**Background**

A restaurant group wants a wheeled robot waiter that brings food from the kitchen to the tables, so that staff can stay with the guests. It should read as a waiter: a figure with a head and two arms that hold the food out in front. Staff load it, enter a table number and send it off. At the table it speaks, waits until the guest has taken the food, and returns to the kitchen. Yearly volume is 150 robots.

**Goals**

- Carry 10 kg of food and crockery on the group's serving tray, 520 x 346 mm.
- Hold the tray in a surround whose rim is 650 to 850 mm above the floor, within reach of a seated guest.
- Travel at 0.4 m/s among guests and reach at least 0.6 m/s on a clear floor.
- Run for five hours on a charge, from a 24 V supply, at an average draw of 60 W.
- Detect a person standing ahead and stop without touching them.

**Constraints**

- The route is a closed loop of magnetic floor strip, 30 to 50 mm wide and 1.2 mm thick. A 13.56 MHz card on its line marks each table.
- Floors are level and indoors, with tile edges up to 2 mm high.
- Overall size: at most 850 mm wide, 1,100 mm long and 1,350 mm high.
- Empty mass: at most 65 kg.
- With a full tray, it must stay upright when a guest leans on the tray's front edge with 150 N.
- Staff may rock the empty robot onto any one corner when they move it by hand.
- The surface that holds the tray must come off for washing, and must have no seams that trap food.
- Staff must be able to change the batteries without taking the body apart.
- A stop button must cut drive power.

---

**A load that hangs out in front**

The food rides ahead of the body, and that shapes everything below it. The pan's centre is 470 mm ahead of the body's axis. My first mass estimate is 50 kg, but the pieces add up to nearer 55 kg, so I size on 55 empty and 65 loaded (638 N). The loaded centre of mass is then an estimated 85 mm ahead of the axis and 415 mm up.

Three cases govern: driving over a 2 mm edge with a full tray, a 150 N lean on the pan's front edge, and the empty robot rocked onto one corner (540 N).

**Where the drive wheels go**

Two separately driven wheels steer by their speed difference and turn the robot on the spot. Wheels close to the load would have the best grip. But with the axle 171 mm forward, a 120 mm tyre's front edge is at 231 mm, where the skirt's inside leaves only about 150 mm to each side. Each drive unit reaches from 5 to 260 mm from the centre, so it doesn't fit. I put the axle 25 mm ahead of the axis, where the skirt is wide enough for both units.

Four swivel casters with 75 mm rollers set the body's height. The front pair runs either side of the strip. The rear pair stands wide, under fenders in the skirt.

Drive wheels fixed rigidly among four casters would lose their load in any dip. So each wheel carrier slides on two 12 mm posts under springs, 7 mm down and 8 mm up. Each spring gives 7.8 N/mm and is compressed from 42 to 34 mm. Four springs at 62 N plus about 65 N of drive-unit weight put 313 N on the tyres, 49% of the loaded weight. At a friction of 0.5 that is 157 N of grip.

**Getting over a tile edge**

Loaded, the front casters carry about 296 N. A 2 mm edge under a 37.5 mm radius takes √(2·37.5·2 − 4)/35.5 = 0.34 of that, or 101 N. The grip covers it. Each wheel needs 101 × 0.06 / 2 = 3.0 N m, above the gearmotor's rated 2.5 but below its 5 N m peak, and only for a moment. At 120 rpm a 120 mm wheel runs at 0.75 m/s.

The gearhead shouldn't carry the wheel. The axle has its own pair of 6201 bearings, 25 mm apart, and a coupling to the motor. With 540 N on one wheel the outer bearing sees 540 × 53/25 = 1,145 N, against a static rating of about 3 kN. The coupling's 5 N m rating only equals the motor's peak, and the driver's 4.9 A limit leaves it only 2%. That doesn't cover jolts from the wheel, so its maker's peak rating must be shown to cover them, or a stronger coupling chosen.

**Arms that don't move**

Moving arms would need motors and bearings at the shoulders, only to hold a tray level. Fixed arms do the job. Folded boxes and printed hands would make poor load paths, so a 25 x 2.5 mm steel tube runs inside each arm, from a 30 mm square beam across the body to the pan. Boxes and hands only cover it.

If the 150 N lean falls on one corner, that tube takes 150 × 0.68 + 49 × 0.48 = 125 N m, or about 138 MPa, against 235 MPa yield. Two M6 bolts pinch each tube in the beam, and two 6 mm spring pins stop it turning. If the bolts' friction carried nothing, a single pin would press on the beam's 2 mm walls with 125 N m / 28 mm / 12 mm² = 370 MPa. That is above yield; the second pin halves the pressure to 185 MPa. This joint still needs a lean test.

**Frame inside, shells outside**

The barrel could carry the load, but it has large openings for the arms, console and batteries. Instead, four 25 mm square tubes rise from a 4 mm chassis plate to two side rails that carry the shoulder beam, and the shells stay light.

At 150 a year I choose processes with little tooling:

- Frame plates, carriers and arm boxes are laser-cut, and folded where needed. Tubes are sawn, and those in the arms are bent.
- The barrel is a plain 466 mm cylinder. It has no draft to leave a forming plug, so it is rolled from 2 mm aluminium.
- Skirt, chest and collar taper, so they are vacuum-formed ABS.
- The head is one rotational moulding in PA6. Two bonded halves would leave a joint to fill and dress.
- Hands and cuffs are printed in PETG.
- The pan is drawn from 0.8 mm stainless steel. A folded pan would have corner seams that trap food. The serving tray fits with about 5 mm to spare at front and back.

**Power, sensing and leads**

Two 12 V, 22 Ah lead batteries hold 528 Wh; five hours at 60 W takes 300 Wh. Their 13 kg stand behind the axle and balance part of the tray.

The strip sensor sits 24 mm above the floor and 70 mm ahead of the axle, the card reader 75 mm behind it. Both hang from an aluminium bridge that dips under the motors. An ultrasonic pair in the barrel and two infrared sensors under the pan's front corners look ahead.

The controller and driver boards stand on a panel that faces the rear hatch. The pan sensors' leads run through the arm tubes and beam, with plugs at the pan. Console leads are tied to the rear posts. The stop button drops the motor relay, and the motors then brake into a resistor.

**Putting it together and opening it again**

Guide posts and floor sensors go on the chassis plate first. The guide blocks find their place on the posts before they are screwed to the carriers. The welded frame follows with its casters, then cradle, boards, barrel, skirt and arms. Chest, collar and head are built on a bench and lowered on as one unit.

For a battery change only the hatch comes off. With straps and leads undone, the batteries lift 175 mm and come out backwards. For washing, four screws and two plugs free the pan; its contact edge will need a plug too.

**Check against the brief**

The model that follows doesn't have the contact edges asked for below; it can't be released until they are in.

- Payload 10 kg: met by calculation with the food centred; arm joint to be tested. If the food's centre is more than 28 × 315/98 = 90 mm ahead of the pan's, the rear casters lift even at a standstill and the robot nods on its springs, so staff must load the tray evenly. In a normal stop about 7 mm is enough, which no one can load to, so the tail needs ballast.
- Tray fit: met. Rim height: met, 733 mm.
- Speed: met, 0.6 m/s, where the controller caps it; the motors could reach 0.75.
- Five hours at 24 V and 60 W: met on nominal capacity; ageing to be tested.
- Size: met, 746 wide, about 955 long and 1,200 mm high, which leaves the contact edges 52 mm on each side and 145 mm in length.
- Mass: met, about 55 of 65 kg by estimate; contact edges and ballast must fit in the 10 kg left.
- 2 mm edge: met by calculation, with 101 N needed of 157 N at a friction of 0.5 and the food centred.
- 150 N lean: met by calculation, at the middle of the pan's front edge and at its corners. The nose skids ride 4 mm above the floor, and the robot first nods about 2.1° onto them. The centre of mass is then 181 mm behind the skids' edge and the pan's edge 418 mm ahead: 638 × 181/418 = 276 N. At a corner, 310 mm to the side, 150 N moves the combined weight 150 × 310/788 = 59 mm sideways. Skids as far forward but only 22 mm out would leave the line from nose skid to front caster about 54 mm out at that point, and the robot could tip over. So the nose skids stand as far out as the front casters, 75 mm. To clear the swivelling rollers they also stand further forward, in a nose that chassis plate, caster bridge and skirt form there. In a corner lean the skid takes about 500 N and the caster 140 N, and one side of the bridge sees (500 × 169 + 140 × 58)/(79 × 6²/6) = 195 MPa of 235. The strength of arm joint and bridge under this lean is to be tested, and the food may spill.
- One-corner rocking: met by calculation at the wheel bearings, and at the 6 mm lugs that hold the rear casters, with 540 × 98/(63 × 6²/6) = 140 MPa of 235; the rest of the frame to be tested.
- Strip and cards: to be tested; steering must be tuned with a full tray.
- At the table: a voice module in the head lets it speak, but nothing in the model senses whether the food has been taken. The module's microphone could let the guest say so, which is to be tested in a noisy room; if that fails, a load sensor at the pan, or a button for the guest, must be added.
- Stopping for a person: to be tested. The rear casters carry only 28 N when loaded and lift at 28 × 0.315/(65 × 0.415) = 0.33 m/s². The controller holds normal stops to 0.3, which takes 0.27 m from 0.4 m/s, within the infrared sensors' 0.8 m range. From 0.6 m/s it takes 0.6 m, but from 0.75 m/s it takes 0.94 m, so the top speed can't be used where people may stand, and the controller caps it at 0.6 m/s. A harder stop makes the robot nod. The contact edges asked for below lighten the rear casters further: 100 g on the pan's front edge, 0.5 m ahead of the front rollers, takes off 1 N × 0.5/0.315 = 1.6 N, so ballast at the tail must make up for them. It must also widen the braking margin: a stop at 0.3 m/s² takes off 65 × 0.3 × 0.415/0.315 = 26 of the 28 N, and the 28 rests on an estimated centre of mass, so the ballast has to be sized on the weighed robot.
- Washing: the pan comes off and its drawn bowl has no seams; the plastic trim bonded to its rim, its contact edge and the sensors under it are to be tested in washing. The trim laps 5 mm over the rim's top and leaves a seam there, which must be sealed flush, or a rolled steel edge must replace the trim.
- Battery change and stop button: met.

Other weak spots remain. There is no bumper or side sensor, and no holding brake, so the robot stays on level floors. Someone who steps in from the side can be struck, so protection there is missed. Pan, hands and skirt must get contact edges that drop the motor relay. Still to be worked out are edges that follow the curves of skirt and hands, how far they must yield before the robot stands, their leads and plugs, and the ballast; how hard they still push has to be tested with a full tray. Guests also touch pan and hands as they take their food, so after a touch at the table the controller must close the relay again without the start button, once the edges are free. Each millimetre of height error changes the tyres' load by 31 N.

design.py (build123d, millimetres) builds the pieces and their assembly, and ends with product, the parts list, where each made piece names the folder of its shop programs. Its other words: bodies: what moves as one, the first standing still; joins: how the copies of a body hold; joints: a tree, each at 0 in the pose drawn; stops: copies that meet at the end of a range; rolls: how it runs on the floor; springs: their two ends; cables: drawn only; order: each copy with the way it comes from, and how far; show: about six seconds of the product at work; along: threaded on before the wire is fixed; carries: the load of its use; yearly: how many are made in a year; spec: the ratings, loads, sizes and flows of such a product; drives: what moves each axis; tools: tool points with their payload. Part 1 of 3:

FILE: design.py
"""Waiter robot that follows a magnetic floor strip and carries a pan in two fixed arms. It faces -y; its left side is +x."""
import functools
import math

from build123d import *


SHEET = 2
SEAM = 0.3

# Chassis: two front casters, one each side of the floor strip, two rear casters under the fenders, and two sprung wheels between
CHASSIS_R = 269
CHASSIS_T = 4
CHASSIS_Z = 24
FLOOR = CHASSIS_Z + CHASSIS_T
AXLE_Y = -25
WHEEL_NOTCH_X = 208
WHEEL_NOTCH_Y = AXLE_Y - 80  # from here back to the rear caster's notch
CASTER_X = 75
CASTER_Y = -195
REAR_CASTER_X = 200
REAR_CASTER_Y = 120
CASTER_H = 98
CASTER_SWEEP = 66
CASTER_NOTCH_ANGLE = 15
REAR_NOTCH_ANGLE = -50
CASTER_TRAIL = 24
ROLLER_D = 75
ROLLER_W = 25
CASTER_HOLES = (46, 46)  # plate 60 x 60 of a 75 mm swivel caster, four M6
BRIDGE_T = 6
BRIDGE_SIDE = [(60, -125), (85, -77), (145, -77), (145, -135), (84, -284)]
BRIDGE_WINDOW = (70, 70)
CASTER_LUG_COLLAR = 42
CASTER_LUG_PAD = 64
CASTER_LUG_WINDOW = 36
SKID_D = 25  # skids ride clear of the floor, and catch the robot when someone leans on it
SKID_H = 20
SKID_STUD = 16
NOSE_SKID = (75, -274)  # as far out as the front casters, and clear of their rollers
NOSE_PLATE = (176, 40)  # the chassis plate's nose, which holds them
TAIL_SKID = (60, 225)
PILLAR_L = CASTER_H - FLOOR
SENSOR_BRIDGE = (160, 168)
SENSOR_TROUGH = 94  # the bridge dips under the motors
SENSOR_H = 22
SENSOR_HOLES = (130, 72)
TRACK_Y = AXLE_Y - 70
TRACK_HOLES = 130
TRACK_WINDOW = (172, 40)
CARD_Y = AXLE_Y + 75
CARD_HOLES = 60
CARD_WINDOW = (130, 150)
CARD_WINDOW_Y = CARD_Y + 46

# Drive unit of the left side; the right one is the same, turned round
WHEEL_D = 120
WHEEL_W = 32
WHEEL_X = 224
HUB_D = 100
AXLE_Z = WHEEL_D / 2
CARRIER_X0 = 135
CARRIER_X1 = 214
CARRIER_W = 152
CARRIER_T = 4
CARRIER_TOE = 80  # the motor's leg is narrower, to pass the front post
CARRIER_TAPER = (150, 175)
CARRIER_Z = 120
GEARHEAD = 60  # 60 mm gearmotor flange
GEARHEAD_L = 41
MOTOR_L = 75
ENCODER_L = 14
ENCODER_D = 44
MOTOR_OFFSET = 10
MOTOR_PCD = 70
MOTOR_BOSS = 24
COUPLING_X = 144
COUPLING_L = 30
COUPLING_D = 25
SET_SCREWS = (7, 23)
BEARING_BORE = 12  # bearing 6201
BEARING_D = 32
BEARING_W = 10
HOUSING_X = 177
HOUSING_L = 42
HOUSING_D = 42
HOUSING_LIP = 2
FLANGE_D = 64
FLANGE_T = 5
FLANGE_PCD = 54
LIP_BORE = 27
SPACER_L = 15
SPACER_BORE = 12.2
SEAT_X1 = HOUSING_X + HOUSING_L - HOUSING_LIP
SEAT_X0 = SEAT_X1 - 2 * BEARING_W - SPACER_L
BORE_GROOVE = (33.7, 1.3)  # for circlip DIN 472
SHAFT_GROOVE = (11.5, 1.1)  # for circlip DIN 471
AXLE_X = 160
AXLE_END_D = 10
AXLE_END_L = 18
AXLE_COLLAR = 16
AXLE_FLAT = 4.5
AXLE_FLAT_L = 14
AXLE_TAP = 14
AXLE_L = WHEEL_X + WHEEL_W - 0.5 - AXLE_X
KEY_W = 4  # DIN 6885 key
KEY_L = 20
KEY_DEPTH = 2.5
KEY_X = 238

# Wheel springing
TRAVEL = 8
DROOP = 7
SLIDER = (42, 28, 70)  # long bearing block of size SC12L with a plain polymer liner
SLIDER_AXIS = 15
SLIDER_HOLES = (30.5, 50)
SLIDER_FLOAT = 6  # holes for M5: the blocks find their place on the posts before they are screwed tight
GUIDE_X = CARRIER_X1 - CARRIER_T - SLIDER_AXIS
GUIDE_Y = 52
GUIDE_D = 12
GUIDE_PLAY = 0.03
GUIDE_SPIGOT = 3.5
GUIDE_FLATS = 17
GUIDE_FOOT = 7
GUIDE_TAP = 16
GUIDE_HOLE = 14
SLIDER_Z = FLOOR + GUIDE_FOOT + DROOP + SLIDER[2] / 2
SEAT_D = 28
SEAT_T = 4
CAP_D = 18
CAP_PILOT = 4
SPRING_D = 25
SPRING_WIRE = 2.5
SPRING_COILS = 4.5
SPRING_L = 34
SPRING_FREE = 42
CAP_Z = CARRIER_Z + TRAVEL
CAP_H = SPRING_L + SEAT_T - TRAVEL
GUIDE_L = CAP_Z + CAP_PILOT - FLOOR

# Batteries; they stand behind the motors in a cradle that hangs from the waist ring, and lift out through the hatch
BATTERY = (181, 77, 167)  # 12 V 22 Ah block, each size within 2
BATTERY_Y = 118
BATTERY_PITCH = BATTERY[1] + 0.2
TERMINAL_X = 78
TERMINAL_Y = 27
TERMINAL_Z = 161  # the terminals stand in recessed corners, under the lid's top
TERMINAL_RECESS = (25, 23, 14)
CRADLE = (186, 160)  # inside
CRADLE_Z = 114
CRADLE_LIP = 18
CRADLE_FLANGE = (122, 30)  # out to this x, and back to this far behind the middle
CRADLE_SCREWS = [(x, y) for x in (111, -111) for y in (-60, 18)]
STRAP_X = 35
STRAP_W = 25
STRAP_T = 1.2

# Welded frame
TUBE = 25
TUBE_WALL = 1.5
POST_X = 122
FRONT_POST_Y = -100
REAR_POST_Y = 167
FOOT = 36
FOOT_T = 8
BEAM = 30
BEAM_WALL = 2
BEAM_L = 428
BEAM_BOLTS = (55, 180)  # they pinch the beam's walls onto the arm supports
BEAM_BOLT_HOLE = 6.6
WELD_NUT_HOLE = 8  # for the pilot of a weld nut DIN 929 M6
BEAM_PINS = (160, 200)
BEAM_PIN_D = 6  # spring pins ISO 8750 through beam and arm support take the pan's moment without play
RING_T = 4
WAIST_R = 222
WAIST_Z = 225
WAIST_RIM = 12
WAIST_BAR = 24
WAIST_SPOKE = 16
WAIST_STRIP = (98, 126)  # from this x to that: the cradle hangs on it
SIDE_WINDOW_Y = 140
WAIST_TABS = (35, 145, 190, 255, 285, 350)
TAB_W = 16
TAB_H = 25
WAIST_SCREW_Z = 212
WAIST_SLOT = 9
NECK_POST = (30, 8)
NECK_POST_X = 75
NECK_POST_END = 15
NECK_SCREW_Z = 812
NECK_LUG = (36, 80)
NECK_SLOT = 17  # the chest settles on the barrel before the neck screws are tightened
NECK_RING = (140, 162)
NECK_PAD = (52, 40)  # from this x, and this wide
GROMMET_HOLE = 20
TIE_Z = (560, 660)
TIE_W = 4.8
TIE_T = 1.2
LOOM_D = {1: 6, -1: 4}  # thickest lead on each rear post

# The board panel stands on the front posts and faces the hatch
RACK_Z = 430
RACK_H = 270
RACK_BOLTS = (2 * POST_X, 230)
FUSE_AT = (-86, -75)
FUSE_HOLES = 48
RESISTOR = (65, 47, 26)  # aluminium-clad resistor of 100 W
RESISTOR_HOLES = (35, 37)
RESISTOR_FOOT = 3.5
RESISTOR_L = 88

# Boards and their sockets (name: x, y, family, ways); no two on a board are alike, and XH and PH carry no 24 V
PCB_T = 1.6
PCB_CORNER = 3
STANDOFF = 10
SOCKET_H = 7
CONTROLLER = (140, 100)
CONTROLLER_UP = 60
CONTROLLER_HOLES = [(x, y) for x in (-65, 65) for y in (-45, 45)] + [(0, -29), (0, 29)]
CONTROLLER_SOCKETS = {"supply": (-55, -41, "Micro-Fit", 4), "drive": (-31.5, -42, "XH", 12), "left encoder": (-6.5, -42, "XH", 4),
                      "track": (8, -41, "Micro-Fit", 6), "card": (22, -42, "PH", 4), "right encoder": (37, -42, "XH", 5),
                      "sonar": (53, -42, "PH", 5), "head": (-42, 42, "XH", 8), "left beam": (-16, 42, "PH", 3),
                      "right beam": (16, 42, "XH", 3), "start": (31, 42, "PH", 2), "display": (48, 42, "XH", 6)}
DRIVER = (130, 100)
DRIVER_UP = -70
DRIVER_HOLES = [(x, y) for x in (-60, 0, 60) for y in (-45, 45)]
DRIVER_SOCKETS = {"battery": (-42, -38, "XT", 60), "brake": (-14, -38, "XT", 30), "left motor": (16, -40, "VH", 2),
                  "right motor": (44, -40, "VH", 3), "switch": (-50, -14, "Mini-Fit", 4), "charger": (-54, 20, "Mini-Fit", 2),
                  "logic": (-48, 40, "Micro-Fit", 4), "signals": (-23, 40, "XH", 12), "stop": (14, 40, "Micro-Fit", 2)}
EYE_BOARD = (164, 84)
EYE_BOARD_UP = 147
EYE_HOLES = [(0, 34), (-26, -35), (26, -35)]
EYE_SOCKETS = {"loom": (0, -35, "XH", 8), "voice": (-44, -35, "XH", 4), "radio": (44, -35, "XH", 3)}
EYE_X = 47
EYE_UP = 8
MATRIX = 60
MATRIX_H = 12
MATRIX_ROWS = 45.72

# Skirt; its rows are height, radius all round, radius on a fender's crest, half the angle of fender and nose, and radius on the nose
SKIRT_Z = 20
SKIRT_WALL = 2.8
SKIRT_GAP = 1
FENDER_AT = 22
SKIRT_ROWS = [(0, 279, 309, 29, 308), (80, 274, 304, 29, 303), (140, 270, 300, 29, 299), (190, 261, 297, 28, 280),
              (225, 248, 294, 27, 254), (252, 233, 290, 26, 233), (300, 200, 276, 24, 200), (330, 178, 256, 22, 178),
              (356, 158, 222, 20, 158)]
BLOCK_R = 252  # nut blocks in the rim
BLOCK_W = 28
BLOCK_H = 36
BLOCK_SCREW_R = 260
BLOCK_AT = (64, 116, 215, 325)

# Barrel
BARREL_R = 233  # rolled from aluminium sheet
BARREL_Z = 200
BARREL_SEAM = 0.4
LIP_UP = 4  # a lip inside the barrel's edge centres the chest and backs the seam
LIP_DOWN = 15
LIP_GAP = 2
SONAR = (64, 24, 12)
SONAR_Z = 338
SONAR_PITCH = 28
SONAR_EYE = 14
SONAR_HOLES = 52
SONAR_IN = 0.4  # its flat front touches the barrel's inside with its edges
HATCH_ANGLE = 26  # two windows in the back
PANEL_ANGLE = 24
COVER_ANGLE = 31
COVER_SCREW_ANGLE = 28.5
COVER_LAP = 14
HATCH_Z = 450
HATCH_H = 340
PANEL_Z = 795
PANEL_H = 110
PANEL_W = 196
PANEL_Y = 247
PANEL_FOOT = 26
PANEL_SCREW_ANGLE = 29
CONTROLS = {"stop": (-67, 18, 22), "start": (-67, -29, 16), "switch": (67, 18, 22), "charger": (67, -29, 16)}  # 22 and 16 mm panel holes
SCREEN = (74, 54)
SCREEN_HOLES = (70, 70)
CLINCH_HOLE = 5.4  # for self-clinching nuts M4
PILOT = 2.2  # for tapping screws 2.9
CLEAR = 3.2

# Chest, collar and head lean forward together; the chest's rows are height and radius
TILT = 13
CHEST_Z = 847
CHEST_H = 37
CHEST_WALL = 2.82
NECK_Y = 22
NECK_HOLE = 240
CHEST_RIM = 5
CHEST_ROWS = [(-30, 237.5), (-CHEST_RIM, 235), (0, 234.2), (5, 231.5), (10, 225), (20, 208), (30, 187), (35, 175), (CHEST_H, 164)]
COLLAR_R0 = 171
COLLAR_R1 = 189
COLLAR_WALL = 2.65
COLLAR_SPACER = 35
COLLAR_PCD = 310
COLLAR_SCREWS = 8
SPACER_HOLE = 5
COLLAR_H = COLLAR_WALL + COLLAR_SPACER
HEAD_R = 156
HEAD_WALL = 3
HEAD_FLAT = 112
HEAD_GAP = 8
HEAD_MOUTH = 172
HEAD_PCD = 192
VISOR_LEAN = 15  # degrees; the visor is the corner of the ball beyond two planes, square to each other and BROW and CHEEK from its centre
BROW = 46
CHEEK = 42
VISOR_T = 2.5
VISOR_GAP = 1
VISOR_BED = 1.5  # it lies in a rebate, on foam tape that takes the head's swelling in damp air
REBATE = VISOR_T + VISOR_BED
BROW_R = 139  # the window inside the rebate
BROW_Z = 122
CHEEK_R = 400
CHEEK_Z = 12
WINDOW_TIP = 6
SOUND_SLOT = (4, 40)
SOUND_SLOTS = 5
SOUND_PITCH = 14
SOUND_Y = 55
RIVET_NUT = 7
MAST_Y = -71  # inside the head
MAST_W = 70
MAST_FOOT = 42
MAST_L = 190
MAST_HOLES = ((-22, -42), (22, -42))
MAST_UNITS = {"speaker": (42, 56), "voice": (76, 40), "radio": (116, 30)}  # height on the mast and screw pitch

# Arms, from the point where the shoulder's axis meets the arm's middle plane
SHOULDER_X = 324
SHOULDER_Y = 8
SHOULDER_Z = 768
ARM_W = 76
ARM_T = 1.5
LID_T = 3  # the inner side carries the box on the stub
ARM_END = -256
ARM_TOP = [(ARM_END, -11), (-123, 1), (14, 54), (49, 39), (49, -46)]
ARM_BOTTOM = [ARM_TOP[-1], (-82, -98), (ARM_END, -103)]
LID_TABS = [(0, 26), (0, 120), (1, 72), (4, 80), (5, 90)]  # side of the profile and distance along it
LID_TAB_W = 16
LID_TAB_L = 16
LID_SCREW_IN = 9
STUB_D = 90
STUB_RING = 95
STUB_NECK = 84  # the stub's ends and bore, and the flange on the beam that it is screwed to
STUB_HOLE = 87
STUB_RECESS = 80
STUB_SPIGOT = 56
STUB_BORE = 76
STUB_LIP = 50
STUB_WEB = 5
STUB_PCD = 68
STUB_X = BARREL_R + 1
STUB_SEAT = STUB_X - BEAM_L / 2 - RING_T
STUB_IN = STUB_SEAT + 3
STUB_L = SHOULDER_X - ARM_W / 2 - STUB_X
SUPPORT_D = 25  # the steel tube inside each arm
SUPPORT_WALL = 2.5
SUPPORT_R = 50
SUPPORT_IN = 30
SUPPORT_SLOPE = 25
SUPPORT_DROP = 56
SUPPORT_REACH = 502
NUT_BAR = (8, 12, 116)  # in the tube's end, takes the pan's screws
CUFF_CAP = 6
CUFF_PLUG = 14
CUFF_SCREWS = (-24, -90)
# Cuff and hand, about the support tube: distance forward, inner and outer side, bottom and top
CUFF_ROWS = [(0, -34, 34, -37, 31), (12, -28, 33, -31, 29), (28, -19, 30, -21, 28), (46, -18, 30, -19, 29)]
HAND_ROWS = [(0, -18, 30, -19, 29), (21, -23, 31, -30, 34), (46, -30, 35, -42, 53), (81, -40, 43, -50, 88), (126, -50, 49, -52, 114),
             (171, -54, 48, -47, 118), (206, -50, 34, -37, 110), (226, -43, 12, -22, 90), (235, -34, -10, 0, 68)]
HAND_TOP = 40
HAND_FACE = -26
DIMPLE_AT = (4, -132)
DIMPLE = (25, 54)
DIMPLE_STEPS = [((-4, 0.8), (0.5, 1)), ((-10, 0.3), (-3.5, 0.5))]  # height and share of the oval at each step's floor and mouth
WRIST_Y = SHOULDER_Y + ARM_END - CUFF_ROWS[-1][0] - SEAM
WRIST_Z = SHOULDER_Z - SUPPORT_DROP

# Pan and what lies on it
PAN_L = 620
PAN_W = 400
PAN_H = 68
PAN_T = 0.8
PAN_RIM = 18
PAN_TAPER = 6
PAN_CORNER = 50
PAN_Y = -470
PAN_Z = 733
MOUNT_Y = (-395, -480)
MOUNT_D = 25  # a saddle and a spacer stand between arm support and pan at each screw
MOUNT_L = 15
SADDLE_D = 20
WASHER_T = 1.6
TAPER = math.radians(PAN_TAPER)
MOUNT_IN = (SHOULDER_X - PAN_L / 2 + PAN_RIM) * math.cos(TAPER) + (PAN_Z - WRIST_Z) * math.sin(TAPER)
TRIM_IN = 5
TRIM_OUT = 3
TRIM_UP = 2
TRIM_DOWN = 7
TRIM_SIDE = 138
BEAM_SENSOR = (31, 14, 22)
BEAM_SENSOR_X = 288
BEAM_SENSOR_Y = -657.5
BEAM_SCREW_X = 282
BEAM_PLUG_X = 298  # M8 plug: the pan comes off to be washed
BEAM_PLUG_L = 28
BEAM_SENSOR_Z = PAN_Z - PAN_T - BEAM_SENSOR[2] / 2
TRAY = (520, 346, 22)
TRAY_FOOT = 14
DISH = (272, 224, 24)
DISH_AT = (-93, -431)
BOWL_AT = (108, -512)

PITCH = {3: 0.5, 4: 0.7, 5: 0.8, 6: 1, 8: 1.25, 16: 1, 22: 1}
UP = (Align.CENTER, Align.CENTER, Align.MIN)
DOWN = (Align.CENTER, Align.CENTER, Align.MAX)
SIDES = (1, -1)

CHEST = Pos(0, 0, CHEST_Z) * Rot(TILT, 0, 0)
NECK = CHEST * Pos(0, NECK_Y, CHEST_H)
NECK_RING_AT = NECK * Pos(0, 0, -CHEST_WALL - RING_T)
PLATE = NECK * Pos(0, 0, COLLAR_H + SHEET)
HEAD = PLATE * Pos(0, 0, HEAD_GAP + HEAD_FLAT)
VISOR = Rot(90 + VISOR_LEAN, 0, 0)
MAST = Pos(0, MAST_Y, 0) * Rot(90 - TILT, 0, 0)
EYES = PLATE * MAST * Pos(0, EYE_BOARD_UP, 10)
PANEL = Pos(0, PANEL_Y, PANEL_Z) * Rot(0, 0, 180) * Rot(90, 0, 0)
RACK = Plane((0, FRONT_POST_Y + TUBE / 2, RACK_Z), x_dir=(-1, 0, 0), z_dir=(0, 1, 0)).location
AXLE = Pos(0, 0, AXLE_Z) * Rot(0, 90, 0)
POST_L = SHOULDER_Z - BEAM / 2 - TUBE - FLOOR - FOOT_T
NECK_POST_Y = SHOULDER_Y + (BEAM - NECK_POST[1]) / 2
NECK_POST_Z = NECK_SCREW_Z - NECK_POST_END
NECK_POST_L = NECK_RING_AT.position.Z + (NECK_POST_Y - NECK_RING_AT.position.Y) * math.tan(math.radians(TILT)) - NECK_POST_Z


def grid(pitch, x=0, y=0):
    return [(x + i * pitch[0] / 2, y + j * pitch[1] / 2) for i in SIDES for j in SIDES]


def both(x, y):
    return [(s * x, y) for s in SIDES]


def polar(r, *angles):
    return [(r * math.cos(math.radians(a)), r * math.sin(math.radians(a))) for a in angles]


def facing(point, way):
    return Plane(point, z_dir=way).location


COLLAR_HOLES = polar(COLLAR_PCD / 2, *range(0, 360, 360 // COLLAR_SCREWS))
HEAD_HOLES = polar(HEAD_PCD / 2, 90, 210, 330)
MOTOR_HOLES = [(x - MOTOR_OFFSET, y) for x, y in polar(MOTOR_PCD / 2, 45, 135, 225, 315)]
FLANGE_HOLES = polar(FLANGE_PCD / 2, 45, 135, 225, 315)
STUB_HOLES = polar(STUB_PCD / 2, 90, 210, 330)
GUIDES = grid((2 * GUIDE_X, 2 * GUIDE_Y), 0, AXLE_Y)
SLIDER_SCREWS = [p for s in SIDES for p in grid(SLIDER_HOLES[::-1], AXLE_Z - SLIDER_Z, s * GUIDE_Y)]
POSTS = [(s * POST_X, y) for s in SIDES for y in (REAR_POST_Y, FRONT_POST_Y)]
SWIVELS = both(CASTER_X, CASTER_Y) + both(REAR_CASTER_X, REAR_CASTER_Y)
SKIDS = both(*NOSE_SKID) + both(*TAIL_SKID)
SENSOR_SCREWS = [(s * pitch / 2, y) for pitch, y in ((TRACK_HOLES, TRACK_Y), (CARD_HOLES, CARD_Y)) for s in SIDES]
BOARD_POSTS = [(x, y + CONTROLLER_UP) for x, y in CONTROLLER_HOLES] + [(x, y + DRIVER_UP) for x, y in DRIVER_HOLES]
FUSE_SCREWS = [(FUSE_AT[0], FUSE_AT[1] + s * FUSE_HOLES / 2) for s in SIDES]
RESISTOR_SCREWS = grid(RESISTOR_HOLES, 0, DRIVER_UP)
SONAR_STUDS = [(270, SONAR_Z + s * SONAR_HOLES / 2) for s in SIDES]
HATCH_SCREWS = [(90 + s * COVER_SCREW_ANGLE, k * HATCH_H / 2) for s in SIDES for k in (-1, 0, 1)]
PANEL_SCREWS = [(90 + s * PANEL_SCREW_ANGLE, k * (PANEL_H / 2 - 12)) for s in SIDES for k in SIDES]
COVER_NUTS = [(a, HATCH_Z + z) for a, z in HATCH_SCREWS] + [(a, PANEL_Z + z) for a, z in PANEL_SCREWS]


def on_barrel(angle, z, r=BARREL_R):
    return Rot(0, 0, angle) * Pos(r, 0, z) * Rot(0, 90, 0)


def smooth(rows, count):
    """Rows at even steps, on curves through the given ones that never overshoot them."""
    steps = [math.hypot(b[0] - a[0], max(abs(v - u) for u, v in zip(a[1:], b[1:]))) for a, b in zip(rows, rows[1:])]
    rates = [[(v - u) / h for u, v in zip(a, b)] for a, b, h in zip(rows, rows[1:], steps)]
    slopes = [rates[0], *([2 * p * q / (p + q) if p * q > 0 else 0 for p, q in zip(a, b)] for a, b in zip(rates, rates[1:])), rates[-1]]
    out = []
    for i in range(count):
        s, k = i * sum(steps) / (count - 1), 0
        while k < len(steps) - 1 and s > steps[k]:
            s, k = s - steps[k], k + 1
        t, h = s / steps[k], steps[k]
        out.append([(1 + 2 * t) * (1 - t) ** 2 * a + t * (1 - t) ** 2 * h * p + t * t * (3 - 2 * t) * b + t * t * (t - 1) * h * q
                    for a, b, p, q in zip(rows[k], rows[k + 1], slopes[k], slopes[k + 1])])
    return out


def hoop(points):
    return Wire([Edge.make_spline([Vector(p) for p in points], periodic=True, parameters=list(range(len(points) + 1)))])


def beside(points, gap):
    """The line that runs that far to the right of the points."""
    points = [Vector(p) for p in points]
    rights = [(b - a).normalized().cross(Vector(0, 0, 1)) for a, b in zip(points, points[1:])]
    return [p + (a + b) * (gap / (1 + a.dot(b))) for p, a, b in zip(points, rights[:1] + rights, rights + rights[-1:])]


def bent(points, t):
    """The section of a sheet whose left face runs through the points; every bend has an inner radius of one thickness."""
    left, right = [Vector(p) for p in points], beside(points, t)
    with BuildSketch() as section:
        Polygon(*left, *right[::-1], align=None)
        for k in range(1, len(left) - 1):
            inner, outer = (left, right) if (left[k] - left[k - 1]).cross(left[k + 1] - left[k]).Z > 0 else (right, left)
            fillet(section.vertices().sort_by_distance(inner[k])[0], t)
            fillet(section.vertices().sort_by_distance(outer[k])[0], 2 * t)
    return section.sketch


def hat(half, end, height, t):
    return bent([(-end, t), (-half, t), (-half, height + t), (half, height + t), (half, t), (end, t)], t)


def sector(r0, r1, half):
    """Part of a ring about the back of the barrel."""
    with BuildSketch() as section:
        Circle(r1)
        Circle(r0, mode=Mode.SUBTRACT)
        Polygon((0, 0), *polar(2 * r1, 90 - half, 90 + half), align=None, mode=Mode.INTERSECT)
    return section.sketch


def turned(*profile):
    """A piece turned about Z; the profile's points are diameter and height."""
    with BuildPart() as piece:
        with BuildSketch(Plane.XZ):
            Polygon(*[(d / 2, z) for d, z in profile], align=None)
        revolve(axis=Axis.Z)
    return piece.part


# Chassis

def make_chassis_plate():
    with BuildPart() as plate:
        with BuildSketch():
            Circle(CHASSIS_R)
            with Locations((0, NOSE_SKID[1] - SKID_D / 2 - 0.5)):
                RectangleRounded(*NOSE_PLATE, 12, align=(Align.CENTER, Align.MIN))
            with Locations(*both(WHEEL_NOTCH_X + 50, WHEEL_NOTCH_Y)):
                RectangleRounded(100, REAR_CASTER_Y - WHEEL_NOTCH_Y, 4, align=(Align.CENTER, Align.MIN), mode=Mode.SUBTRACT)
            for x, y, angle in ((CASTER_X, CASTER_Y, CASTER_NOTCH_ANGLE), (REAR_CASTER_X, REAR_CASTER_Y, REAR_NOTCH_ANGLE)):
                with Locations(*[Pos(s * x, y) * Rot(0, 0, s * (90 - angle)) * Pos(0, -75) for s in SIDES]):
                    SlotCenterToCenter(150, 2 * CASTER_SWEEP, rotation=90, mode=Mode.SUBTRACT)
            for y, size, corner in ((TRACK_Y, TRACK_WINDOW, 4), (CARD_WINDOW_Y, CARD_WINDOW, 20)):
                with Locations((0, y)):
                    RectangleRounded(*size, corner, mode=Mode.SUBTRACT)
            for d, places in ((GUIDE_D, GUIDES), (9, POSTS + SKIDS), (5.5, polar(BLOCK_SCREW_R, *BLOCK_AT)),
                              (4, grid(SENSOR_HOLES, 0, AXLE_Y))):
                with Locations(*places):
                    Circle(d / 2, mode=Mode.SUBTRACT)
        extrude(amount=CHASSIS_T)
    return plate.part


def make_caster_bridge():
    """Welded round the front posts; two pillars tie its nose to the chassis plate."""
    with BuildPart() as bridge:
        with BuildSketch() as outline:
            Polygon(*BRIDGE_SIDE[::-1], *[(-x, y) for x, y in BRIDGE_SIDE], align=None)
            fillet(outline.vertices(), 8)
            with Locations((0, CASTER_Y)):
                RectangleRounded(*BRIDGE_WINDOW, 15, mode=Mode.SUBTRACT)
            with Locations(*both(POST_X, FRONT_POST_Y)):
                RectangleRounded(TUBE + 0.3, TUBE + 0.3, 1.5, mode=Mode.SUBTRACT)
        extrude(amount=BRIDGE_T)
        with Locations(*[p for at in both(CASTER_X, CASTER_Y) for p in grid(CASTER_HOLES, *at)]):
            Hole(3)
        with Locations(*both(*NOSE_SKID)):
            Hole(4.5)
    return bridge.part


def make_caster_lug():
    """Welded round a rear post, it carries a rear caster; the right one is the left one turned over."""
    x, y, collar, pad = REAR_CASTER_X - POST_X, REAR_CASTER_Y - REAR_POST_Y, CASTER_LUG_COLLAR / 2, CASTER_LUG_PAD / 2
    with BuildPart() as lug:
        with BuildSketch() as outline:
            Polygon((-collar, -collar), (x - pad, y - pad), (x + pad, y - pad), (x + pad, y + pad), (collar, collar), (-collar, collar),
                    align=None)
            fillet(outline.vertices(), 8)
            RectangleRounded(TUBE + 0.3, TUBE + 0.3, 1.5, mode=Mode.SUBTRACT)
        extrude(amount=BRIDGE_T / 2, both=True)
        with Locations((x, y)):
            Hole(CASTER_LUG_WINDOW / 2)
        with Locations(*grid(CASTER_HOLES, x, y)):
            Hole(3)
    return lug.part


def make_sensor_bridge():
    """A hat that lies crown down under the motors; the track sensor hangs from its front brim, the card reader from its rear one."""
    with BuildPart() as bridge:
        with BuildSketch(Plane.YZ):
            add(hat(SENSOR_TROUGH / 2, SENSOR_BRIDGE[1] / 2, SENSOR_H - CHASSIS_T, SHEET))
        extrude(amount=SENSOR_BRIDGE[0] / 2, both=True)
        with Locations(*grid(SENSOR_HOLES), *[(x, y - AXLE_Y) for x, y in SENSOR_SCREWS]):
            Hole(2.25)
    return bridge.part


def make_battery_cradle():
    """A U with flanges; lips on its floor keep the batteries from sliding out at the ends."""
    (x, y), top = (size / 2 for size in CRADLE), WAIST_Z + RING_T + SHEET - CRADLE_Z
    reach, back = CRADLE_FLANGE
    with BuildPart() as cradle:
        with BuildSketch(Plane.XZ):
            add(bent([(-reach, top), (-x, top), (-x, SHEET), (x, SHEET), (x, top), (reach, top)], SHEET))
        extrude(amount=y - 2 * SHEET, both=True)
        with BuildSketch(Plane.YZ):  # the flanges end ahead of the rear posts
            Polygon((y, 2 * CRADLE_LIP), (y, top + 1), (back, top + 1), (back, top - 5 * SHEET), align=None)
        extrude(amount=reach, both=True, mode=Mode.SUBTRACT)
        with BuildSketch(Plane.YZ):
            add(bent([(y + SHEET, CRADLE_LIP), (y + SHEET, 0), (-y - SHEET, 0), (-y - SHEET, CRADLE_LIP)], SHEET))
        extrude(amount=x - 3 * SHEET, both=True)
        with Locations(*CRADLE_SCREWS):
            Hole(2.75)
    return cradle.part


# Drive unit

def make_wheel_carrier():
    with BuildPart() as carrier:
        with BuildSketch(Plane.XZ):
            add(bent([(CARRIER_X0 - GUIDE_X, AXLE_Z - 22 - CARRIER_Z), (CARRIER_X0 - GUIDE_X, 0), (CARRIER_X1 - GUIDE_X, 0),
                      (CARRIER_X1 - GUIDE_X, AXLE_Z - 27 - CARRIER_Z)], CARRIER_T))
        extrude(amount=CARRIER_W / 2, both=True)
        with BuildSketch():
            narrow, wide = (x - GUIDE_X for x in CARRIER_TAPER)
            Polygon((-GUIDE_X, CARRIER_TOE / 2), (narrow, CARRIER_TOE / 2), (wide, CARRIER_W / 2), (-GUIDE_X, CARRIER_W / 2), align=None)
            mirror(about=Plane.XZ)
        extrude(amount=CARRIER_Z, both=True, mode=Mode.SUBTRACT)
        with Locations(*[(0, s * GUIDE_Y) for s in SIDES]):
            Hole(GUIDE_HOLE / 2)
        for x, holes in ((CARRIER_X0, ((MOTOR_BOSS + 0.3, [(0, 0)]), (4, MOTOR_HOLES))),
                         (CARRIER_X1 - CARRIER_T, ((HOUSING_D + 0.3, [(0, 0)]), (4, FLANGE_HOLES), (SLIDER_FLOAT, SLIDER_SCREWS)))):
            with BuildSketch(Plane(Pos(x - GUIDE_X, 0, -CARRIER_Z) * AXLE)):
                for d, places in holes:
                    with Locations(*places):
                        Circle(d / 2)
            extrude(amount=CARRIER_T, mode=Mode.SUBTRACT)
    return carrier.part


# Turned profiles: diameter and height, chamfers included
GUIDE_SHAFT = GUIDE_D - GUIDE_PLAY
GUIDE_PROFILE = [(GUIDE_SHAFT - 1, -GUIDE_SPIGOT), (GUIDE_SHAFT, 0.5 - GUIDE_SPIGOT), (GUIDE_SHAFT, GUIDE_L - 1), (GUIDE_SHAFT - 2, GUIDE_L)]
CAP_PROFILE = [(CAP_D - 1, 0), (CAP_D, 0.5), (CAP_D, CAP_H - SEAT_T), (SEAT_D, CAP_H - SEAT_T), (SEAT_D, CAP_H)]
HOUSING_PROFILE = [(HOUSING_D - 2, 0), (HOUSING_D, 1), (HOUSING_D, HOUSING_L - FLANGE_T), (FLANGE_D, HOUSING_L - FLANGE_T),
                   (FLANGE_D, HOUSING_L)]
HOUSING_BORE = [(BEARING_D + 1, 0), (BEARING_D, 0.5), (BEARING_D, HOUSING_L - HOUSING_LIP), (LIP_BORE, HOUSING_L - HOUSING_LIP),
                (LIP_BORE, HOUSING_L)]
SPACER_PROFILE = [(AXLE_COLLAR - 0.6, 0), (AXLE_COLLAR, 0.3), (AXLE_COLLAR, SPACER_L)]
AXLE_PROFILE = [(AXLE_END_D - 1.02, 0), (AXLE_END_D - 0.02, 0.5), (AXLE_END_D - 0.02, AXLE_END_L), (BEARING_BORE - 0.99, AXLE_END_L),
                (BEARING_BORE + 0.01, AXLE_END_L + 0.5), (BEARING_BORE + 0.01, SEAT_X1 - AXLE_X), (AXLE_COLLAR, SEAT_X1 - AXLE_X),
                (AXLE_COLLAR, WHEEL_X - AXLE_X), (BEARING_BORE - 0.02, WHEEL_X - AXLE_X), (BEARING_BORE - 0.02, AXLE_L - 0.5),
                (BEARING_BORE - 1.02, AXLE_L)]
STUB_PROFILE = [(STUB_NECK - 1, -STUB_IN), (STUB_NECK, 0.5 - STUB_IN), (STUB_NECK, 0), (STUB_D, 0), (STUB_D, STUB_L - 11),
                (STUB_RING, STUB_L - 11), (STUB_RING, STUB_L - 4), (STUB_D, STUB_L - 4), (STUB_D, STUB_L), (STUB_SPIGOT, STUB_L),
                (STUB_SPIGOT, STUB_L + 3.5), (STUB_SPIGOT - 1, STUB_L + 4)]
STUB_INSIDE = [(STUB_RECESS + 1, -STUB_IN), (STUB_RECESS, 0.5 - STUB_IN), (STUB_RECESS, -STUB_SEAT), (STUB_BORE, -STUB_SEAT),
               (STUB_BORE, STUB_L - STUB_WEB), (STUB_LIP, STUB_L - STUB_WEB), (STUB_LIP, STUB_L + 4)]


def make_guide_post():
    """Its spigot stands in a reamed hole of the chassis plate; a spanner holds its foot."""
    with BuildPart() as post:
        add(turned((0, -GUIDE_SPIGOT), *GUIDE_PROFILE, (0, GUIDE_L)))
        with BuildSketch():
            RegularPolygon(GUIDE_FLATS / 2, 6, major_radius=False)
        extrude(amount=GUIDE_FOOT)
        for d, end in ((8, facing((0, 0, -GUIDE_SPIGOT), (0, 0, -1))), (6, Pos(0, 0, GUIDE_L))):
            with Locations(end):
                Hole(d / 2, GUIDE_TAP)
                Hole((d - PITCH[d]) / 2, GUIDE_TAP + 4)
    return post.part


def make_spring_cap():
    with BuildPart() as cap:
        add(turned((0, 0), *CAP_PROFILE, (0, CAP_H)))
        with Locations(facing((0, 0, 0), (0, 0, -1))):
            CounterBoreHole(3.3, GUIDE_D / 2 + 0.05, CAP_PILOT)
    return cap.part


def make_wheel_spring():
    return turned((SPRING_D, 0), (SPRING_D, SPRING_L), (SPRING_D - 2 * SPRING_WIRE, SPRING_L), (SPRING_D - 2 * SPRING_WIRE, 0))


def make_bearing_housing():
    with BuildPart() as housing:
        add(turned(*HOUSING_PROFILE, *HOUSING_BORE[::-1]))
        with Locations((0, 0, SEAT_X0 - HOUSING_X)):
            Cylinder(BORE_GROOVE[0] / 2, BORE_GROOVE[1], align=DOWN, mode=Mode.SUBTRACT)
        with Locations(*FLANGE_HOLES):
            Hole(2.25)
    return housing.part


def make_bearing_spacer():
    return turned(*SPACER_PROFILE, (SPACER_BORE, SPACER_L), (SPACER_BORE, 0))


def make_axle():
    with BuildPart() as axle:
        add(turned((0, 0), *AXLE_PROFILE, (0, AXLE_L)))
        with BuildSketch(Plane.XY.offset(SEAT_X0 - AXLE_X)):
            Circle(BEARING_BORE)
            Circle(SHAFT_GROOVE[0] / 2, mode=Mode.SUBTRACT)
        extrude(amount=-SHAFT_GROOVE[1], mode=Mode.SUBTRACT)
        with Locations((AXLE_FLAT, 0, 0)):
            Box(5, AXLE_END_D, AXLE_FLAT_L, align=(Align.MIN, Align.CENTER, Align.MIN), mode=Mode.SUBTRACT)
        with BuildSketch(Plane.YZ.offset(BEARING_BORE / 2 - KEY_DEPTH)):
            with Locations((0, KEY_X - AXLE_X)):
                SlotOverall(KEY_L, KEY_W, rotation=90)
        extrude(amount=KEY_W, mode=Mode.SUBTRACT)
        with Locations((0, 0, AXLE_L)):
            Hole(2.5, AXLE_TAP - 3)
            Hole(2.1, AXLE_TAP)
    return axle.part


# Frame

def square_tube(size, wall, length):
    with BuildPart() as tube:
        with BuildSketch():
            RectangleRounded(size, size, 2 * wall)
            RectangleRounded(size - 2 * wall, size - 2 * wall, wall, mode=Mode.SUBTRACT)
        extrude(amount=length)
    return tube.part


def make_frame_foot():
    with BuildPart() as foot:
        with BuildSketch():
            RectangleRounded(FOOT, FOOT, 4)
        extrude(amount=FOOT_T)
        Hole(4)
    return foot.part


POST_HOLES = [RACK_Z + s * RACK_BOLTS[1] / 2 - FLOOR - FOOT_T for s in SIDES]


def make_frame_post():
    with BuildPart() as post:
        add(square_tube(TUBE, TUBE_WALL, POST_L))
        with Locations(*[facing((0, 0, z), (0, 1, 0)) for z in POST_HOLES]):
            Hole(2.75)
    return post.part


RAIL_L = REAR_POST_Y - FRONT_POST_Y + TUBE


def make_side_rail():
    return square_tube(TUBE, TUBE_WALL, RAIL_L)


def make_shoulder_beam():
    with BuildPart() as beam:
        add(square_tube(BEAM, BEAM_WALL, BEAM_L))
        with Locations(*[Pos(0, 0, BEAM_L / 2 + s * x) * Rot(0, 90, 0) for s in SIDES for x in BEAM_BOLTS]):
            Hole(BEAM_BOLT_HOLE / 2)
            with Locations((0, 0, BEAM / 2)):
                Hole(WELD_NUT_HOLE / 2, BEAM / 2)
        with Locations(*[Pos(0, 0, BEAM_L / 2 + s * x) * Rot(0, 90, 0) for s in SIDES for x in BEAM_PINS]):
            Hole(BEAM_PIN_D / 2)
        with Locations(Pos(BEAM / 2, 0, BEAM_L / 2) * Rot(0, 90, 0)):
            Hole(GROMMET_HOLE / 2, BEAM / 2)
    return beam.part


def make_shoulder_flange():
    with BuildPart() as flange:
        Cylinder(STUB_RECESS / 2 - 0.15, RING_T, align=UP)
        Hole(SUPPORT_D / 2 + 1)
        with Locations(*STUB_HOLES):
            Hole(2.5)
    return flange.part


def make_neck_lug():
    with BuildPart() as lug:
        with BuildSketch():
            RectangleRounded(*NECK_LUG, 4, align=(Align.CENTER, Align.MIN))
            with Locations((0, NECK_SCREW_Z - SHOULDER_Z + BEAM / 2)):
                SlotOverall(NECK_SLOT, 9, rotation=90, mode=Mode.SUBTRACT)
        extrude(amount=RING_T)
    return lug.part


def make_neck_post():
    with BuildPart() as post:
        Box(*NECK_POST, NECK_POST_L + NECK_POST[1], align=UP)
        split(bisect_by=Plane(Pos(0, 0, NECK_POST_L) * Rot(TILT, 0, 0)), keep=Keep.BOTTOM)
        with Locations(facing((0, 0, NECK_POST_END), (0, 1, 0))):
            Hole(4)
    return post.part


def make_neck_ring():
    with BuildPart() as ring:
        Cylinder(NECK_RING[1], RING_T, align=UP)
        with BuildSketch() as opening:
            Circle(NECK_RING[0])
            with Locations(*both(NECK_PAD[0] + NECK_RING[0] / 2, 0)):
                Rectangle(NECK_RING[0], NECK_PAD[1], mode=Mode.SUBTRACT)
            fillet(opening.vertices(), 10)
        extrude(amount=RING_T, mode=Mode.SUBTRACT)
        with Locations(*COLLAR_HOLES):
            Hole(2)
    return ring.part


def make_waist_ring():
    """Open at the back, where the cradle hangs in it."""
    tab_r, ahead = BARREL_R - SHEET - 0.2, (Align.CENTER, Align.MAX)
    with BuildSketch() as windows:
        Circle(WAIST_R - WAIST_RIM)
        with Locations((0, SIDE_WINDOW_Y)):
            Rectangle(2 * WAIST_R, 2 * WAIST_R, align=ahead, mode=Mode.INTERSECT)
        with Locations((0, FRONT_POST_Y)):
            Rectangle(2 * WAIST_STRIP[1], 2 * WAIST_R, align=(Align.CENTER, Align.MIN), mode=Mode.SUBTRACT)
            Rectangle(2 * WAIST_R, WAIST_BAR, align=(Align.CENTER, Align.MIN), mode=Mode.SUBTRACT)
        Rectangle(WAIST_SPOKE, 2 * WAIST_R, mode=Mode.SUBTRACT)
        fillet(windows.vertices(), 8)
    with BuildPart() as ring:
        with BuildSketch():
            Circle(WAIST_R)
            add(windows.sketch, mode=Mode.SUBTRACT)
            with Locations((0, FRONT_POST_Y + WAIST_BAR)):
                RectangleRounded(2 * WAIST_STRIP[0], 2 * WAIST_R, 20, align=(Align.CENTER, Align.MIN), mode=Mode.SUBTRACT)
            with Locations(*both(POST_X + TUBE / 2, REAR_POST_Y + TUBE / 2)):
                RectangleRounded(2 * TUBE, 2 * TUBE, 1.5, mode=Mode.SUBTRACT)
            with Locations(*both(POST_X, FRONT_POST_Y)):
                RectangleRounded(TUBE + 0.3, TUBE, 1.5, mode=Mode.SUBTRACT)
            with Locations(*[(x, y + BATTERY_Y) for x, y in CRADLE_SCREWS]):
                Circle(2.5, mode=Mode.SUBTRACT)
        extrude(amount=RING_T)
        for angle in WAIST_TABS:
            with BuildSketch(Plane(Rot(0, 0, angle) * Rot(90, 0, 0))):
                add(bent([(WAIST_R - 5, RING_T), (tab_r, RING_T), (tab_r, RING_T - TAB_H)], RING_T))
            extrude(amount=TAB_W / 2, both=True)
            with Locations(on_barrel(angle, WAIST_SCREW_Z - WAIST_Z, tab_r)):
                Hole(2, RING_T)
    return ring.part


def make_board_panel():
    with BuildPart() as panel:
        with BuildSketch():
            RectangleRounded(2 * POST_X + TUBE, RACK_H, 5)
        extrude(amount=SHEET)
        for d, places in ((6, grid(RACK_BOLTS)), (4.2, BOARD_POSTS), (4.5, RESISTOR_SCREWS), (3.4, FUSE_SCREWS)):
            with Locations(*places):
                Hole(d / 2)
    return panel.part


def board(size, holes):
    with BuildPart() as pcb:
        with BuildSketch():
            RectangleRounded(*size, PCB_CORNER)
            with Locations(*holes):
                Circle(1.6, mode=Mode.SUBTRACT)
        extrude(amount=PCB_T)
    return pcb.part


def make_controller_board():
    return board(CONTROLLER, CONTROLLER_HOLES)


def make_driver_board():
    return board(DRIVER, DRIVER_HOLES)


def make_eye_board():
    return board(EYE_BOARD, EYE_HOLES)


# Skirt, barrel and what closes it

@functools.cache
def skirt_body(wall=0.0):
    rows, count = smooth(SKIRT_ROWS, 18), 96

    def radius(row, a):
        _, plain, crest, width, nose = row
        at = math.degrees(math.asin(math.sin(a)))  # -90 at the nose
        return (plain + (crest - plain) * math.exp(-abs((at - FENDER_AT) / width) ** 5)
                + (nose - plain) * math.exp(-abs((at + 90) / width) ** 5))

    hoops = []
    for k, row in enumerate(rows):
        low, high, points = rows[max(k - 1, 0)], rows[min(k + 1, len(rows) - 1)], []
        for a in (math.pi / 2 + 2 * math.pi * i / count for i in range(count)):
            r = radius(row, a)
            r -= wall * math.hypot(1, (radius(high, a) - radius(low, a)) / (high[0] - low[0]),
                                   (radius(row, a + 0.01) - radius(row, a - 0.01)) / (0.02 * r))
            points.append((r * math.cos(a), r * math.sin(a), row[0]))
        hoops.append(hoop(points))
    return Solid.make_loft(hoops)


def make_skirt():
    with BuildPart() as skirt:
        add(skirt_body())
        add(skirt_body(SKIRT_WALL), mode=Mode.SUBTRACT)
        Hole(BARREL_R + SKIRT_GAP)
        split(bisect_by=Plane.XY.offset(SKIRT_Z))
    return skirt.part


def make_skirt_block():
    (z0, r0, *_), (z1, r1, *_) = SKIRT_ROWS[:2]
    foot, top = (r0 + (r1 - r0) * (z - z0) / (z1 - z0) - SKIRT_WALL - 0.1 for z in (FLOOR, FLOOR + BLOCK_H))
    with BuildPart() as block:
        with Locations((BLOCK_R - BLOCK_SCREW_R, 0)):
            Box(BLOCK_W, BLOCK_W, BLOCK_H, align=(Align.MIN, Align.CENTER, Align.MIN))
        with Locations((-BLOCK_SCREW_R, 0)):
            Cone(foot, top, BLOCK_H, rotation=(0, 0, 180), align=UP, mode=Mode.INTERSECT)
        Cylinder(3, 14, align=UP, mode=Mode.SUBTRACT)
    return block.part


def make_barrel():
    with BuildPart() as barrel:
        with BuildSketch(Plane.XY.offset(BARREL_Z)):
            Circle(BARREL_R)
            Circle(BARREL_R - SHEET, mode=Mode.SUBTRACT)
            Rectangle(BARREL_SEAM, 2 * BARREL_R, align=(Align.CENTER, Align.MIN), mode=Mode.SUBTRACT)  # welded seam at the back
        extrude(amount=CHEST_Z)
        split(bisect_by=Plane(CHEST).offset(-CHEST_RIM - SEAM), keep=Keep.BOTTOM)
        for z, height, angle in ((HATCH_Z, HATCH_H, HATCH_ANGLE), (PANEL_Z, PANEL_H - 10, PANEL_ANGLE)):
            with BuildSketch(Plane.XY.offset(z)):
                add(sector(BARREL_R - 10, BARREL_R + 10, angle))
            extrude(amount=height / 2, both=True, mode=Mode.SUBTRACT)
        with Locations(facing((0, SHOULDER_Y, SHOULDER_Z), (1, 0, 0))):
            Hole(STUB_HOLE / 2)
        for d, places in ((SONAR_EYE, [(270, SONAR_Z + s * SONAR_PITCH / 2) for s in SIDES]), (3, SONAR_STUDS), (CLINCH_HOLE, COVER_NUTS)):
            with Locations(*[on_barrel(a, z, BARREL_R + 1) for a, z in places]):
                Hole(d / 2, 10)
        with BuildSketch(*[Plane(on_barrel(a, WAIST_SCREW_Z)) for a in WAIST_TABS]):
            SlotOverall(WAIST_SLOT, 4.5)
        extrude(amount=2 * SHEET, both=True, mode=Mode.SUBTRACT)
    return barrel.part


def make_barrel_lip():
    with BuildPart() as lip:
        with BuildSketch(Plane.XY.offset(CHEST_Z)):
            Circle(BARREL_R - SHEET)
            Circle(BARREL_R - 2 * SHEET, mode=Mode.SUBTRACT)
            Rectangle(LIP_GAP, 2 * BARREL_R, align=(Align.CENTER, Align.MIN), mode=Mode.SUBTRACT)
        extrude(amount=BARREL_R / 2, both=True)
        split(bisect_by=Plane(CHEST).offset(LIP_UP - CHEST_RIM), keep=Keep.BOTTOM)
        split(bisect_by=Plane(CHEST).offset(-LIP_DOWN - CHEST_RIM))
    return lip.part

def make_hatch():
    with BuildPart() as hatch:
        with BuildSketch():
            add(sector(BARREL_R, BARREL_R + SHEET, COVER_ANGLE))
        extrude(amount=HATCH_H / 2 + COVER_LAP, both=True)
        with Locations(*[on_barrel(a, z, BARREL_R + 5) for a, z in HATCH_SCREWS]):
            Hole(2.5, 10)
        with BuildSketch(Plane.XZ):
            with GridLocations(12, 240, 7, 2):
                SlotOverall(50, 4, rotation=90)
        extrude(amount=-2 * BARREL_R, mode=Mode.SUBTRACT)
    return hatch.part


def make_control_panel():
    """A folded console whose feet lie on the barrel."""
    lean, half = math.radians(PANEL_SCREW_ANGLE), PANEL_H / 2 + 2
    heel = Vector(PANEL_W / 2, (BARREL_R - (PANEL_W / 2) * math.sin(lean)) / math.cos(lean) - PANEL_Y)
    toe = heel + Vector(math.cos(lean), -math.sin(lean)) * PANEL_FOOT
    side = [toe, heel, Vector(PANEL_W / 2, 0)]
    with BuildPart() as panel:
        with BuildSketch(Plane.YZ):
            add(bent([(half + SHEET, -40), (half + SHEET, 0), (-half - SHEET, 0), (-half - SHEET, -40)], SHEET))
        extrude(amount=PANEL_W / 2 - 2 * SHEET, both=True)
        with Locations((0, 0, -PANEL_Y)):
            Cylinder(BARREL_R + 0.5, 2 * PANEL_H, rotation=(90, 0, 0), mode=Mode.SUBTRACT)
        with BuildSketch(Plane.XZ):
            add(bent([*side, *[(-p.X, p.Y) for p in side[::-1]]], SHEET))
        extrude(amount=half - SHEET, both=True)
        with BuildSketch():
            RectangleRounded(*SCREEN, 2)
            for x, y, d in [*CONTROLS.values(), *[(x, y, 3) for x, y in grid(SCREEN_HOLES)]]:
                with Locations((-x, y)):
                    Circle(d / 2 + 0.2)
        extrude(amount=SHEET, mode=Mode.SUBTRACT)
        with Locations(*[PANEL.inverse() * on_barrel(a, PANEL_Z + z, BARREL_R + SHEET) for a, z in PANEL_SCREWS]):
            Hole(2.5, 2 * SHEET)
    return panel.part


# Chest, collar and head

@functools.cache
def chest_body(wall=0.0):
    rows, hoops = smooth(CHEST_ROWS, 22), []
    for k, (h, r) in enumerate(rows):
        slope = math.atan2(rows[k + 1][0] - rows[k - 1][0],
                           rows[k - 1][1] - rows[k + 1][1]) if 0 < k < len(rows) - 1 else math.pi / 2 * (k == 0)
        way = (BARREL_R - r) / (BARREL_R - rows[-1][1])
        longer = (BARREL_R / math.cos(math.radians(TILT)) - BARREL_R) * (1 - way)
        r, h = r - wall * math.sin(slope), h - wall * math.cos(slope)
        hoops.append(Wire([Edge.make_ellipse(r + longer, r, Plane((0, NECK_Y * way, h), x_dir=(0, 1, 0), z_dir=(0, 0, 1)))]))
    return Solid.make_loft(hoops)


def make_chest():
    with BuildPart() as chest:
        add(chest_body())
        add(chest_body(CHEST_WALL), mode=Mode.SUBTRACT)
        split(bisect_by=Plane.XY.offset(-CHEST_RIM))
        with Locations((0, NECK_Y)):
            Hole(NECK_HOLE / 2)
            with Locations(*COLLAR_HOLES):
                Hole(SPACER_HOLE / 2)
    return chest.part


def collar_body(wall=0.0):
    """The collar lies floor up, as it is formed."""
    flare, height = (COLLAR_R1 - COLLAR_R0) / COLLAR_H, COLLAR_H + 10
    inset = wall * math.hypot(1, flare)
    with BuildPart() as body:
        with Locations((0, 0, -wall)):
            Cone(COLLAR_R0 + flare * height - inset, COLLAR_R0 + flare * wall - inset, height - wall, align=DOWN)
        fillet(body.edges().sort_by(Axis.Z)[-1], 6 - wall)
    return body.part


def make_collar():
    with BuildPart() as collar:
        add(collar_body())
        add(collar_body(COLLAR_WALL), mode=Mode.SUBTRACT)
        split(bisect_by=Plane.XY.offset(SEAM - COLLAR_H))
        Hole(NECK_HOLE / 2)
        with Locations(*COLLAR_HOLES):
            Hole(SPACER_HOLE / 2)
    return collar.part


def make_collar_plate():
    with BuildPart() as plate:
        Cylinder(COLLAR_R1, SHEET, align=DOWN)
        for d, places in ((4.5, [*COLLAR_HOLES, *MAST_HOLES]), (5.5, HEAD_HOLES), (GROMMET_HOLE, [(0, 0)])):
            with Locations(*places):
                Hole(d / 2)
    return plate.part


def make_eye_mast():
    with BuildPart() as mast:
        with BuildSketch(Plane.YZ):
            top = (MAST * Pos(0, MAST_L, 0)).position
            add(bent([(MAST_Y + MAST_FOOT, 0), (MAST_Y, 0), (top.Y, top.Z)], SHEET))
        extrude(amount=MAST_W / 2, both=True)
        with Locations(*[(x, y, SHEET) for x, y in MAST_HOLES]):
            Hole(2.25, SHEET)
        with Locations(*[MAST * Pos(x, EYE_BOARD_UP + y) for x, y in EYE_HOLES]):
            Hole(2.1, SHEET)
        with Locations(*[MAST * Pos(s * pitch / 2, up) for up, pitch in MAST_UNITS.values() for s in SIDES]):
            Hole(1.7, SHEET)
    return mast.part


def window_outline():
    """The pointed oval between the brow's arc and the cheeks' arc."""
    with BuildSketch() as outline:
        with Locations((0, BROW_Z - BROW_R)):
            Circle(BROW_R)
        with Locations((0, CHEEK_Z + CHEEK_R)):
            Circle(CHEEK_R, mode=Mode.INTERSECT)
        fillet(outline.vertices(), WINDOW_TIP)
    return outline.sketch


def visor_layer(inner, outer, inset):
    """What lies between two spheres, that far inside the rebate's walls; Z stands on the brow's plane."""
    with BuildPart() as layer:
        Sphere(outer, rotation=(0, 0, -90))
        Sphere(inner, rotation=(0, 0, -90), mode=Mode.SUBTRACT)
        with Locations((0, CHEEK + inset, BROW + inset)):
            Box(2 * outer, outer, outer, align=(Align.CENTER, Align.MIN, Align.MIN), mode=Mode.INTERSECT)
    return layer.part


def head_body(wall=0.0):
    """The ball with its flat and the visor's rebate; with a wall, the room inside it."""
    with BuildPart() as body:
        Sphere(HEAD_R - wall, rotation=(0, 0, 90))
        split(bisect_by=Plane.XY.offset(wall - HEAD_FLAT))
        fillet(body.edges().filter_by(GeomType.CIRCLE).sort_by(Axis.Z)[0], 8 - wall)
        add(VISOR * visor_layer(HEAD_R - REBATE - wall, HEAD_R + REBATE, -wall), mode=Mode.SUBTRACT)
    return body.part


SOUND_X = [SOUND_PITCH * (k - (SOUND_SLOTS - 1) / 2) for k in range(SOUND_SLOTS)]


def make_head():
    with BuildPart() as head:
        add(head_body())
        add(head_body(HEAD_WALL), mode=Mode.SUBTRACT)
        with BuildSketch(Plane.XZ):
            add(window_outline())
        extrude(amount=2 * HEAD_R, mode=Mode.SUBTRACT)
        with BuildSketch():
            with Locations(*[(x, SOUND_Y) for x in SOUND_X]):
                SlotOverall(SOUND_SLOT[1], SOUND_SLOT[0], rotation=90)
        extrude(amount=2 * HEAD_R, mode=Mode.SUBTRACT)
        with BuildSketch(Plane.XY.offset(-HEAD_FLAT)):
            Circle(HEAD_MOUTH / 2)
            with Locations(*HEAD_HOLES):
                Circle(RIVET_NUT / 2)
        extrude(amount=2 * HEAD_WALL, mode=Mode.SUBTRACT)
    return head.part


def make_visor():
    return visor_layer(HEAD_R - VISOR_T, HEAD_R, VISOR_GAP)


def make_visor_bed():
    with BuildPart() as bed:
        add(VISOR * visor_layer(HEAD_R - REBATE, HEAD_R - VISOR_T, VISOR_GAP))
        with BuildSketch(Plane.XZ):
            add(window_outline())
        extrude(amount=2 * HEAD_R, mode=Mode.SUBTRACT)
    return bed.part


# Arms: side is 1 for the left one and -1 for the right

SUPPORT_PATH = [Vector(SUPPORT_IN - SHOULDER_X, 0, 0), Vector(0, 0, 0), Vector(0, -SUPPORT_DROP / math.tan(math.radians(SUPPORT_SLOPE)),
                    -SUPPORT_DROP), Vector(0, -SUPPORT_REACH, -SUPPORT_DROP)]
ARM_PROFILE = [*ARM_TOP, *ARM_BOTTOM[1:]]
TO_PAN = Vector(-math.cos(TAPER), 0, math.sin(TAPER))


def handed(part, side, turn=0):
    with BuildPart() as piece:
        add(part, rotation=(0, 0, turn))
        if side < 0:
            mirror(about=Plane.YZ.rotated((0, 0, turn)), mode=Mode.REPLACE)
    return piece.part


def lid_tab(k, along):
    """A place on the outside of the arm's profile, at the lid: X across the arm, Z out of it."""
    a, b = (Vector(0, *p) for p in ARM_PROFILE[k:k + 2])
    way = (b - a).normalized()
    return Plane(a + way * along - Vector(ARM_W / 2, 0, 0), x_dir=(1, 0, 0), z_dir=Vector(1, 0, 0).cross(way)).location


LID_SCREWS = [lid_tab(*tab) * Pos(LID_SCREW_IN, 0, 0) for tab in LID_TABS[:3]]
CUFF_HOLES = [(ARM_END + CUFF_PLUG / 2, z) for z in CUFF_SCREWS]


def make_arm_support(side):
    with BuildPart() as support:
        with BuildLine() as path:
            FilletPolyline(*SUPPORT_PATH, radius=SUPPORT_R)
        with BuildSketch(Plane.YZ.offset(SUPPORT_PATH[0].X)):
            Circle(SUPPORT_D / 2)
            Circle(SUPPORT_D / 2 - SUPPORT_WALL, mode=Mode.SUBTRACT)
        sweep(path=path.line)
        with Locations(*[(x - SHOULDER_X, 0, SUPPORT_D) for x in BEAM_BOLTS]):
            Hole(BEAM_BOLT_HOLE / 2, 2 * SUPPORT_D)
        with Locations(*[(x - SHOULDER_X, 0, SUPPORT_D) for x in BEAM_PINS]):
            Hole(BEAM_PIN_D / 2, 2 * SUPPORT_D)
        with Locations(*[facing(Vector(0, y - SHOULDER_Y, -SUPPORT_DROP) + TO_PAN * SUPPORT_D, TO_PAN) for y in MOUNT_Y]):
            Hole(3.3, SUPPORT_D)
    return handed(support.part, side)


NUT_BAR_FACE = math.sqrt((SUPPORT_D / 2 - SUPPORT_WALL) ** 2 - (NUT_BAR[1] / 2) ** 2)
NUT_BAR_HOLES = [y - SHOULDER_Y + SUPPORT_REACH for y in MOUNT_Y]


def make_nut_bar():
    with BuildPart() as bar:
        Box(*NUT_BAR, align=UP)
        with Locations(*[facing((NUT_BAR[0] / 2, 0, z), (1, 0, 0)) for z in NUT_BAR_HOLES]):
            Hole(3)
    return bar.part


def make_shoulder_stub():
    with BuildPart() as stub:
        add(turned(*STUB_PROFILE, *STUB_INSIDE[::-1]))
        with Locations(*STUB_HOLES):
            Hole(2.75)
    return stub.part


def make_arm_cheek():  # the arm boxes are folded from aluminium sheet
    with BuildPart() as cheek:
        with BuildSketch() as outline:
            Polygon(*ARM_PROFILE, align=None)
            fillet(outline.vertices().filter_by(lambda v: v.X > ARM_END + 1), 2 * ARM_T)
            with Locations(*CUFF_HOLES):
                Circle(CLEAR / 2, mode=Mode.SUBTRACT)
        extrude(amount=ARM_T / 2, both=True)
    return cheek.part
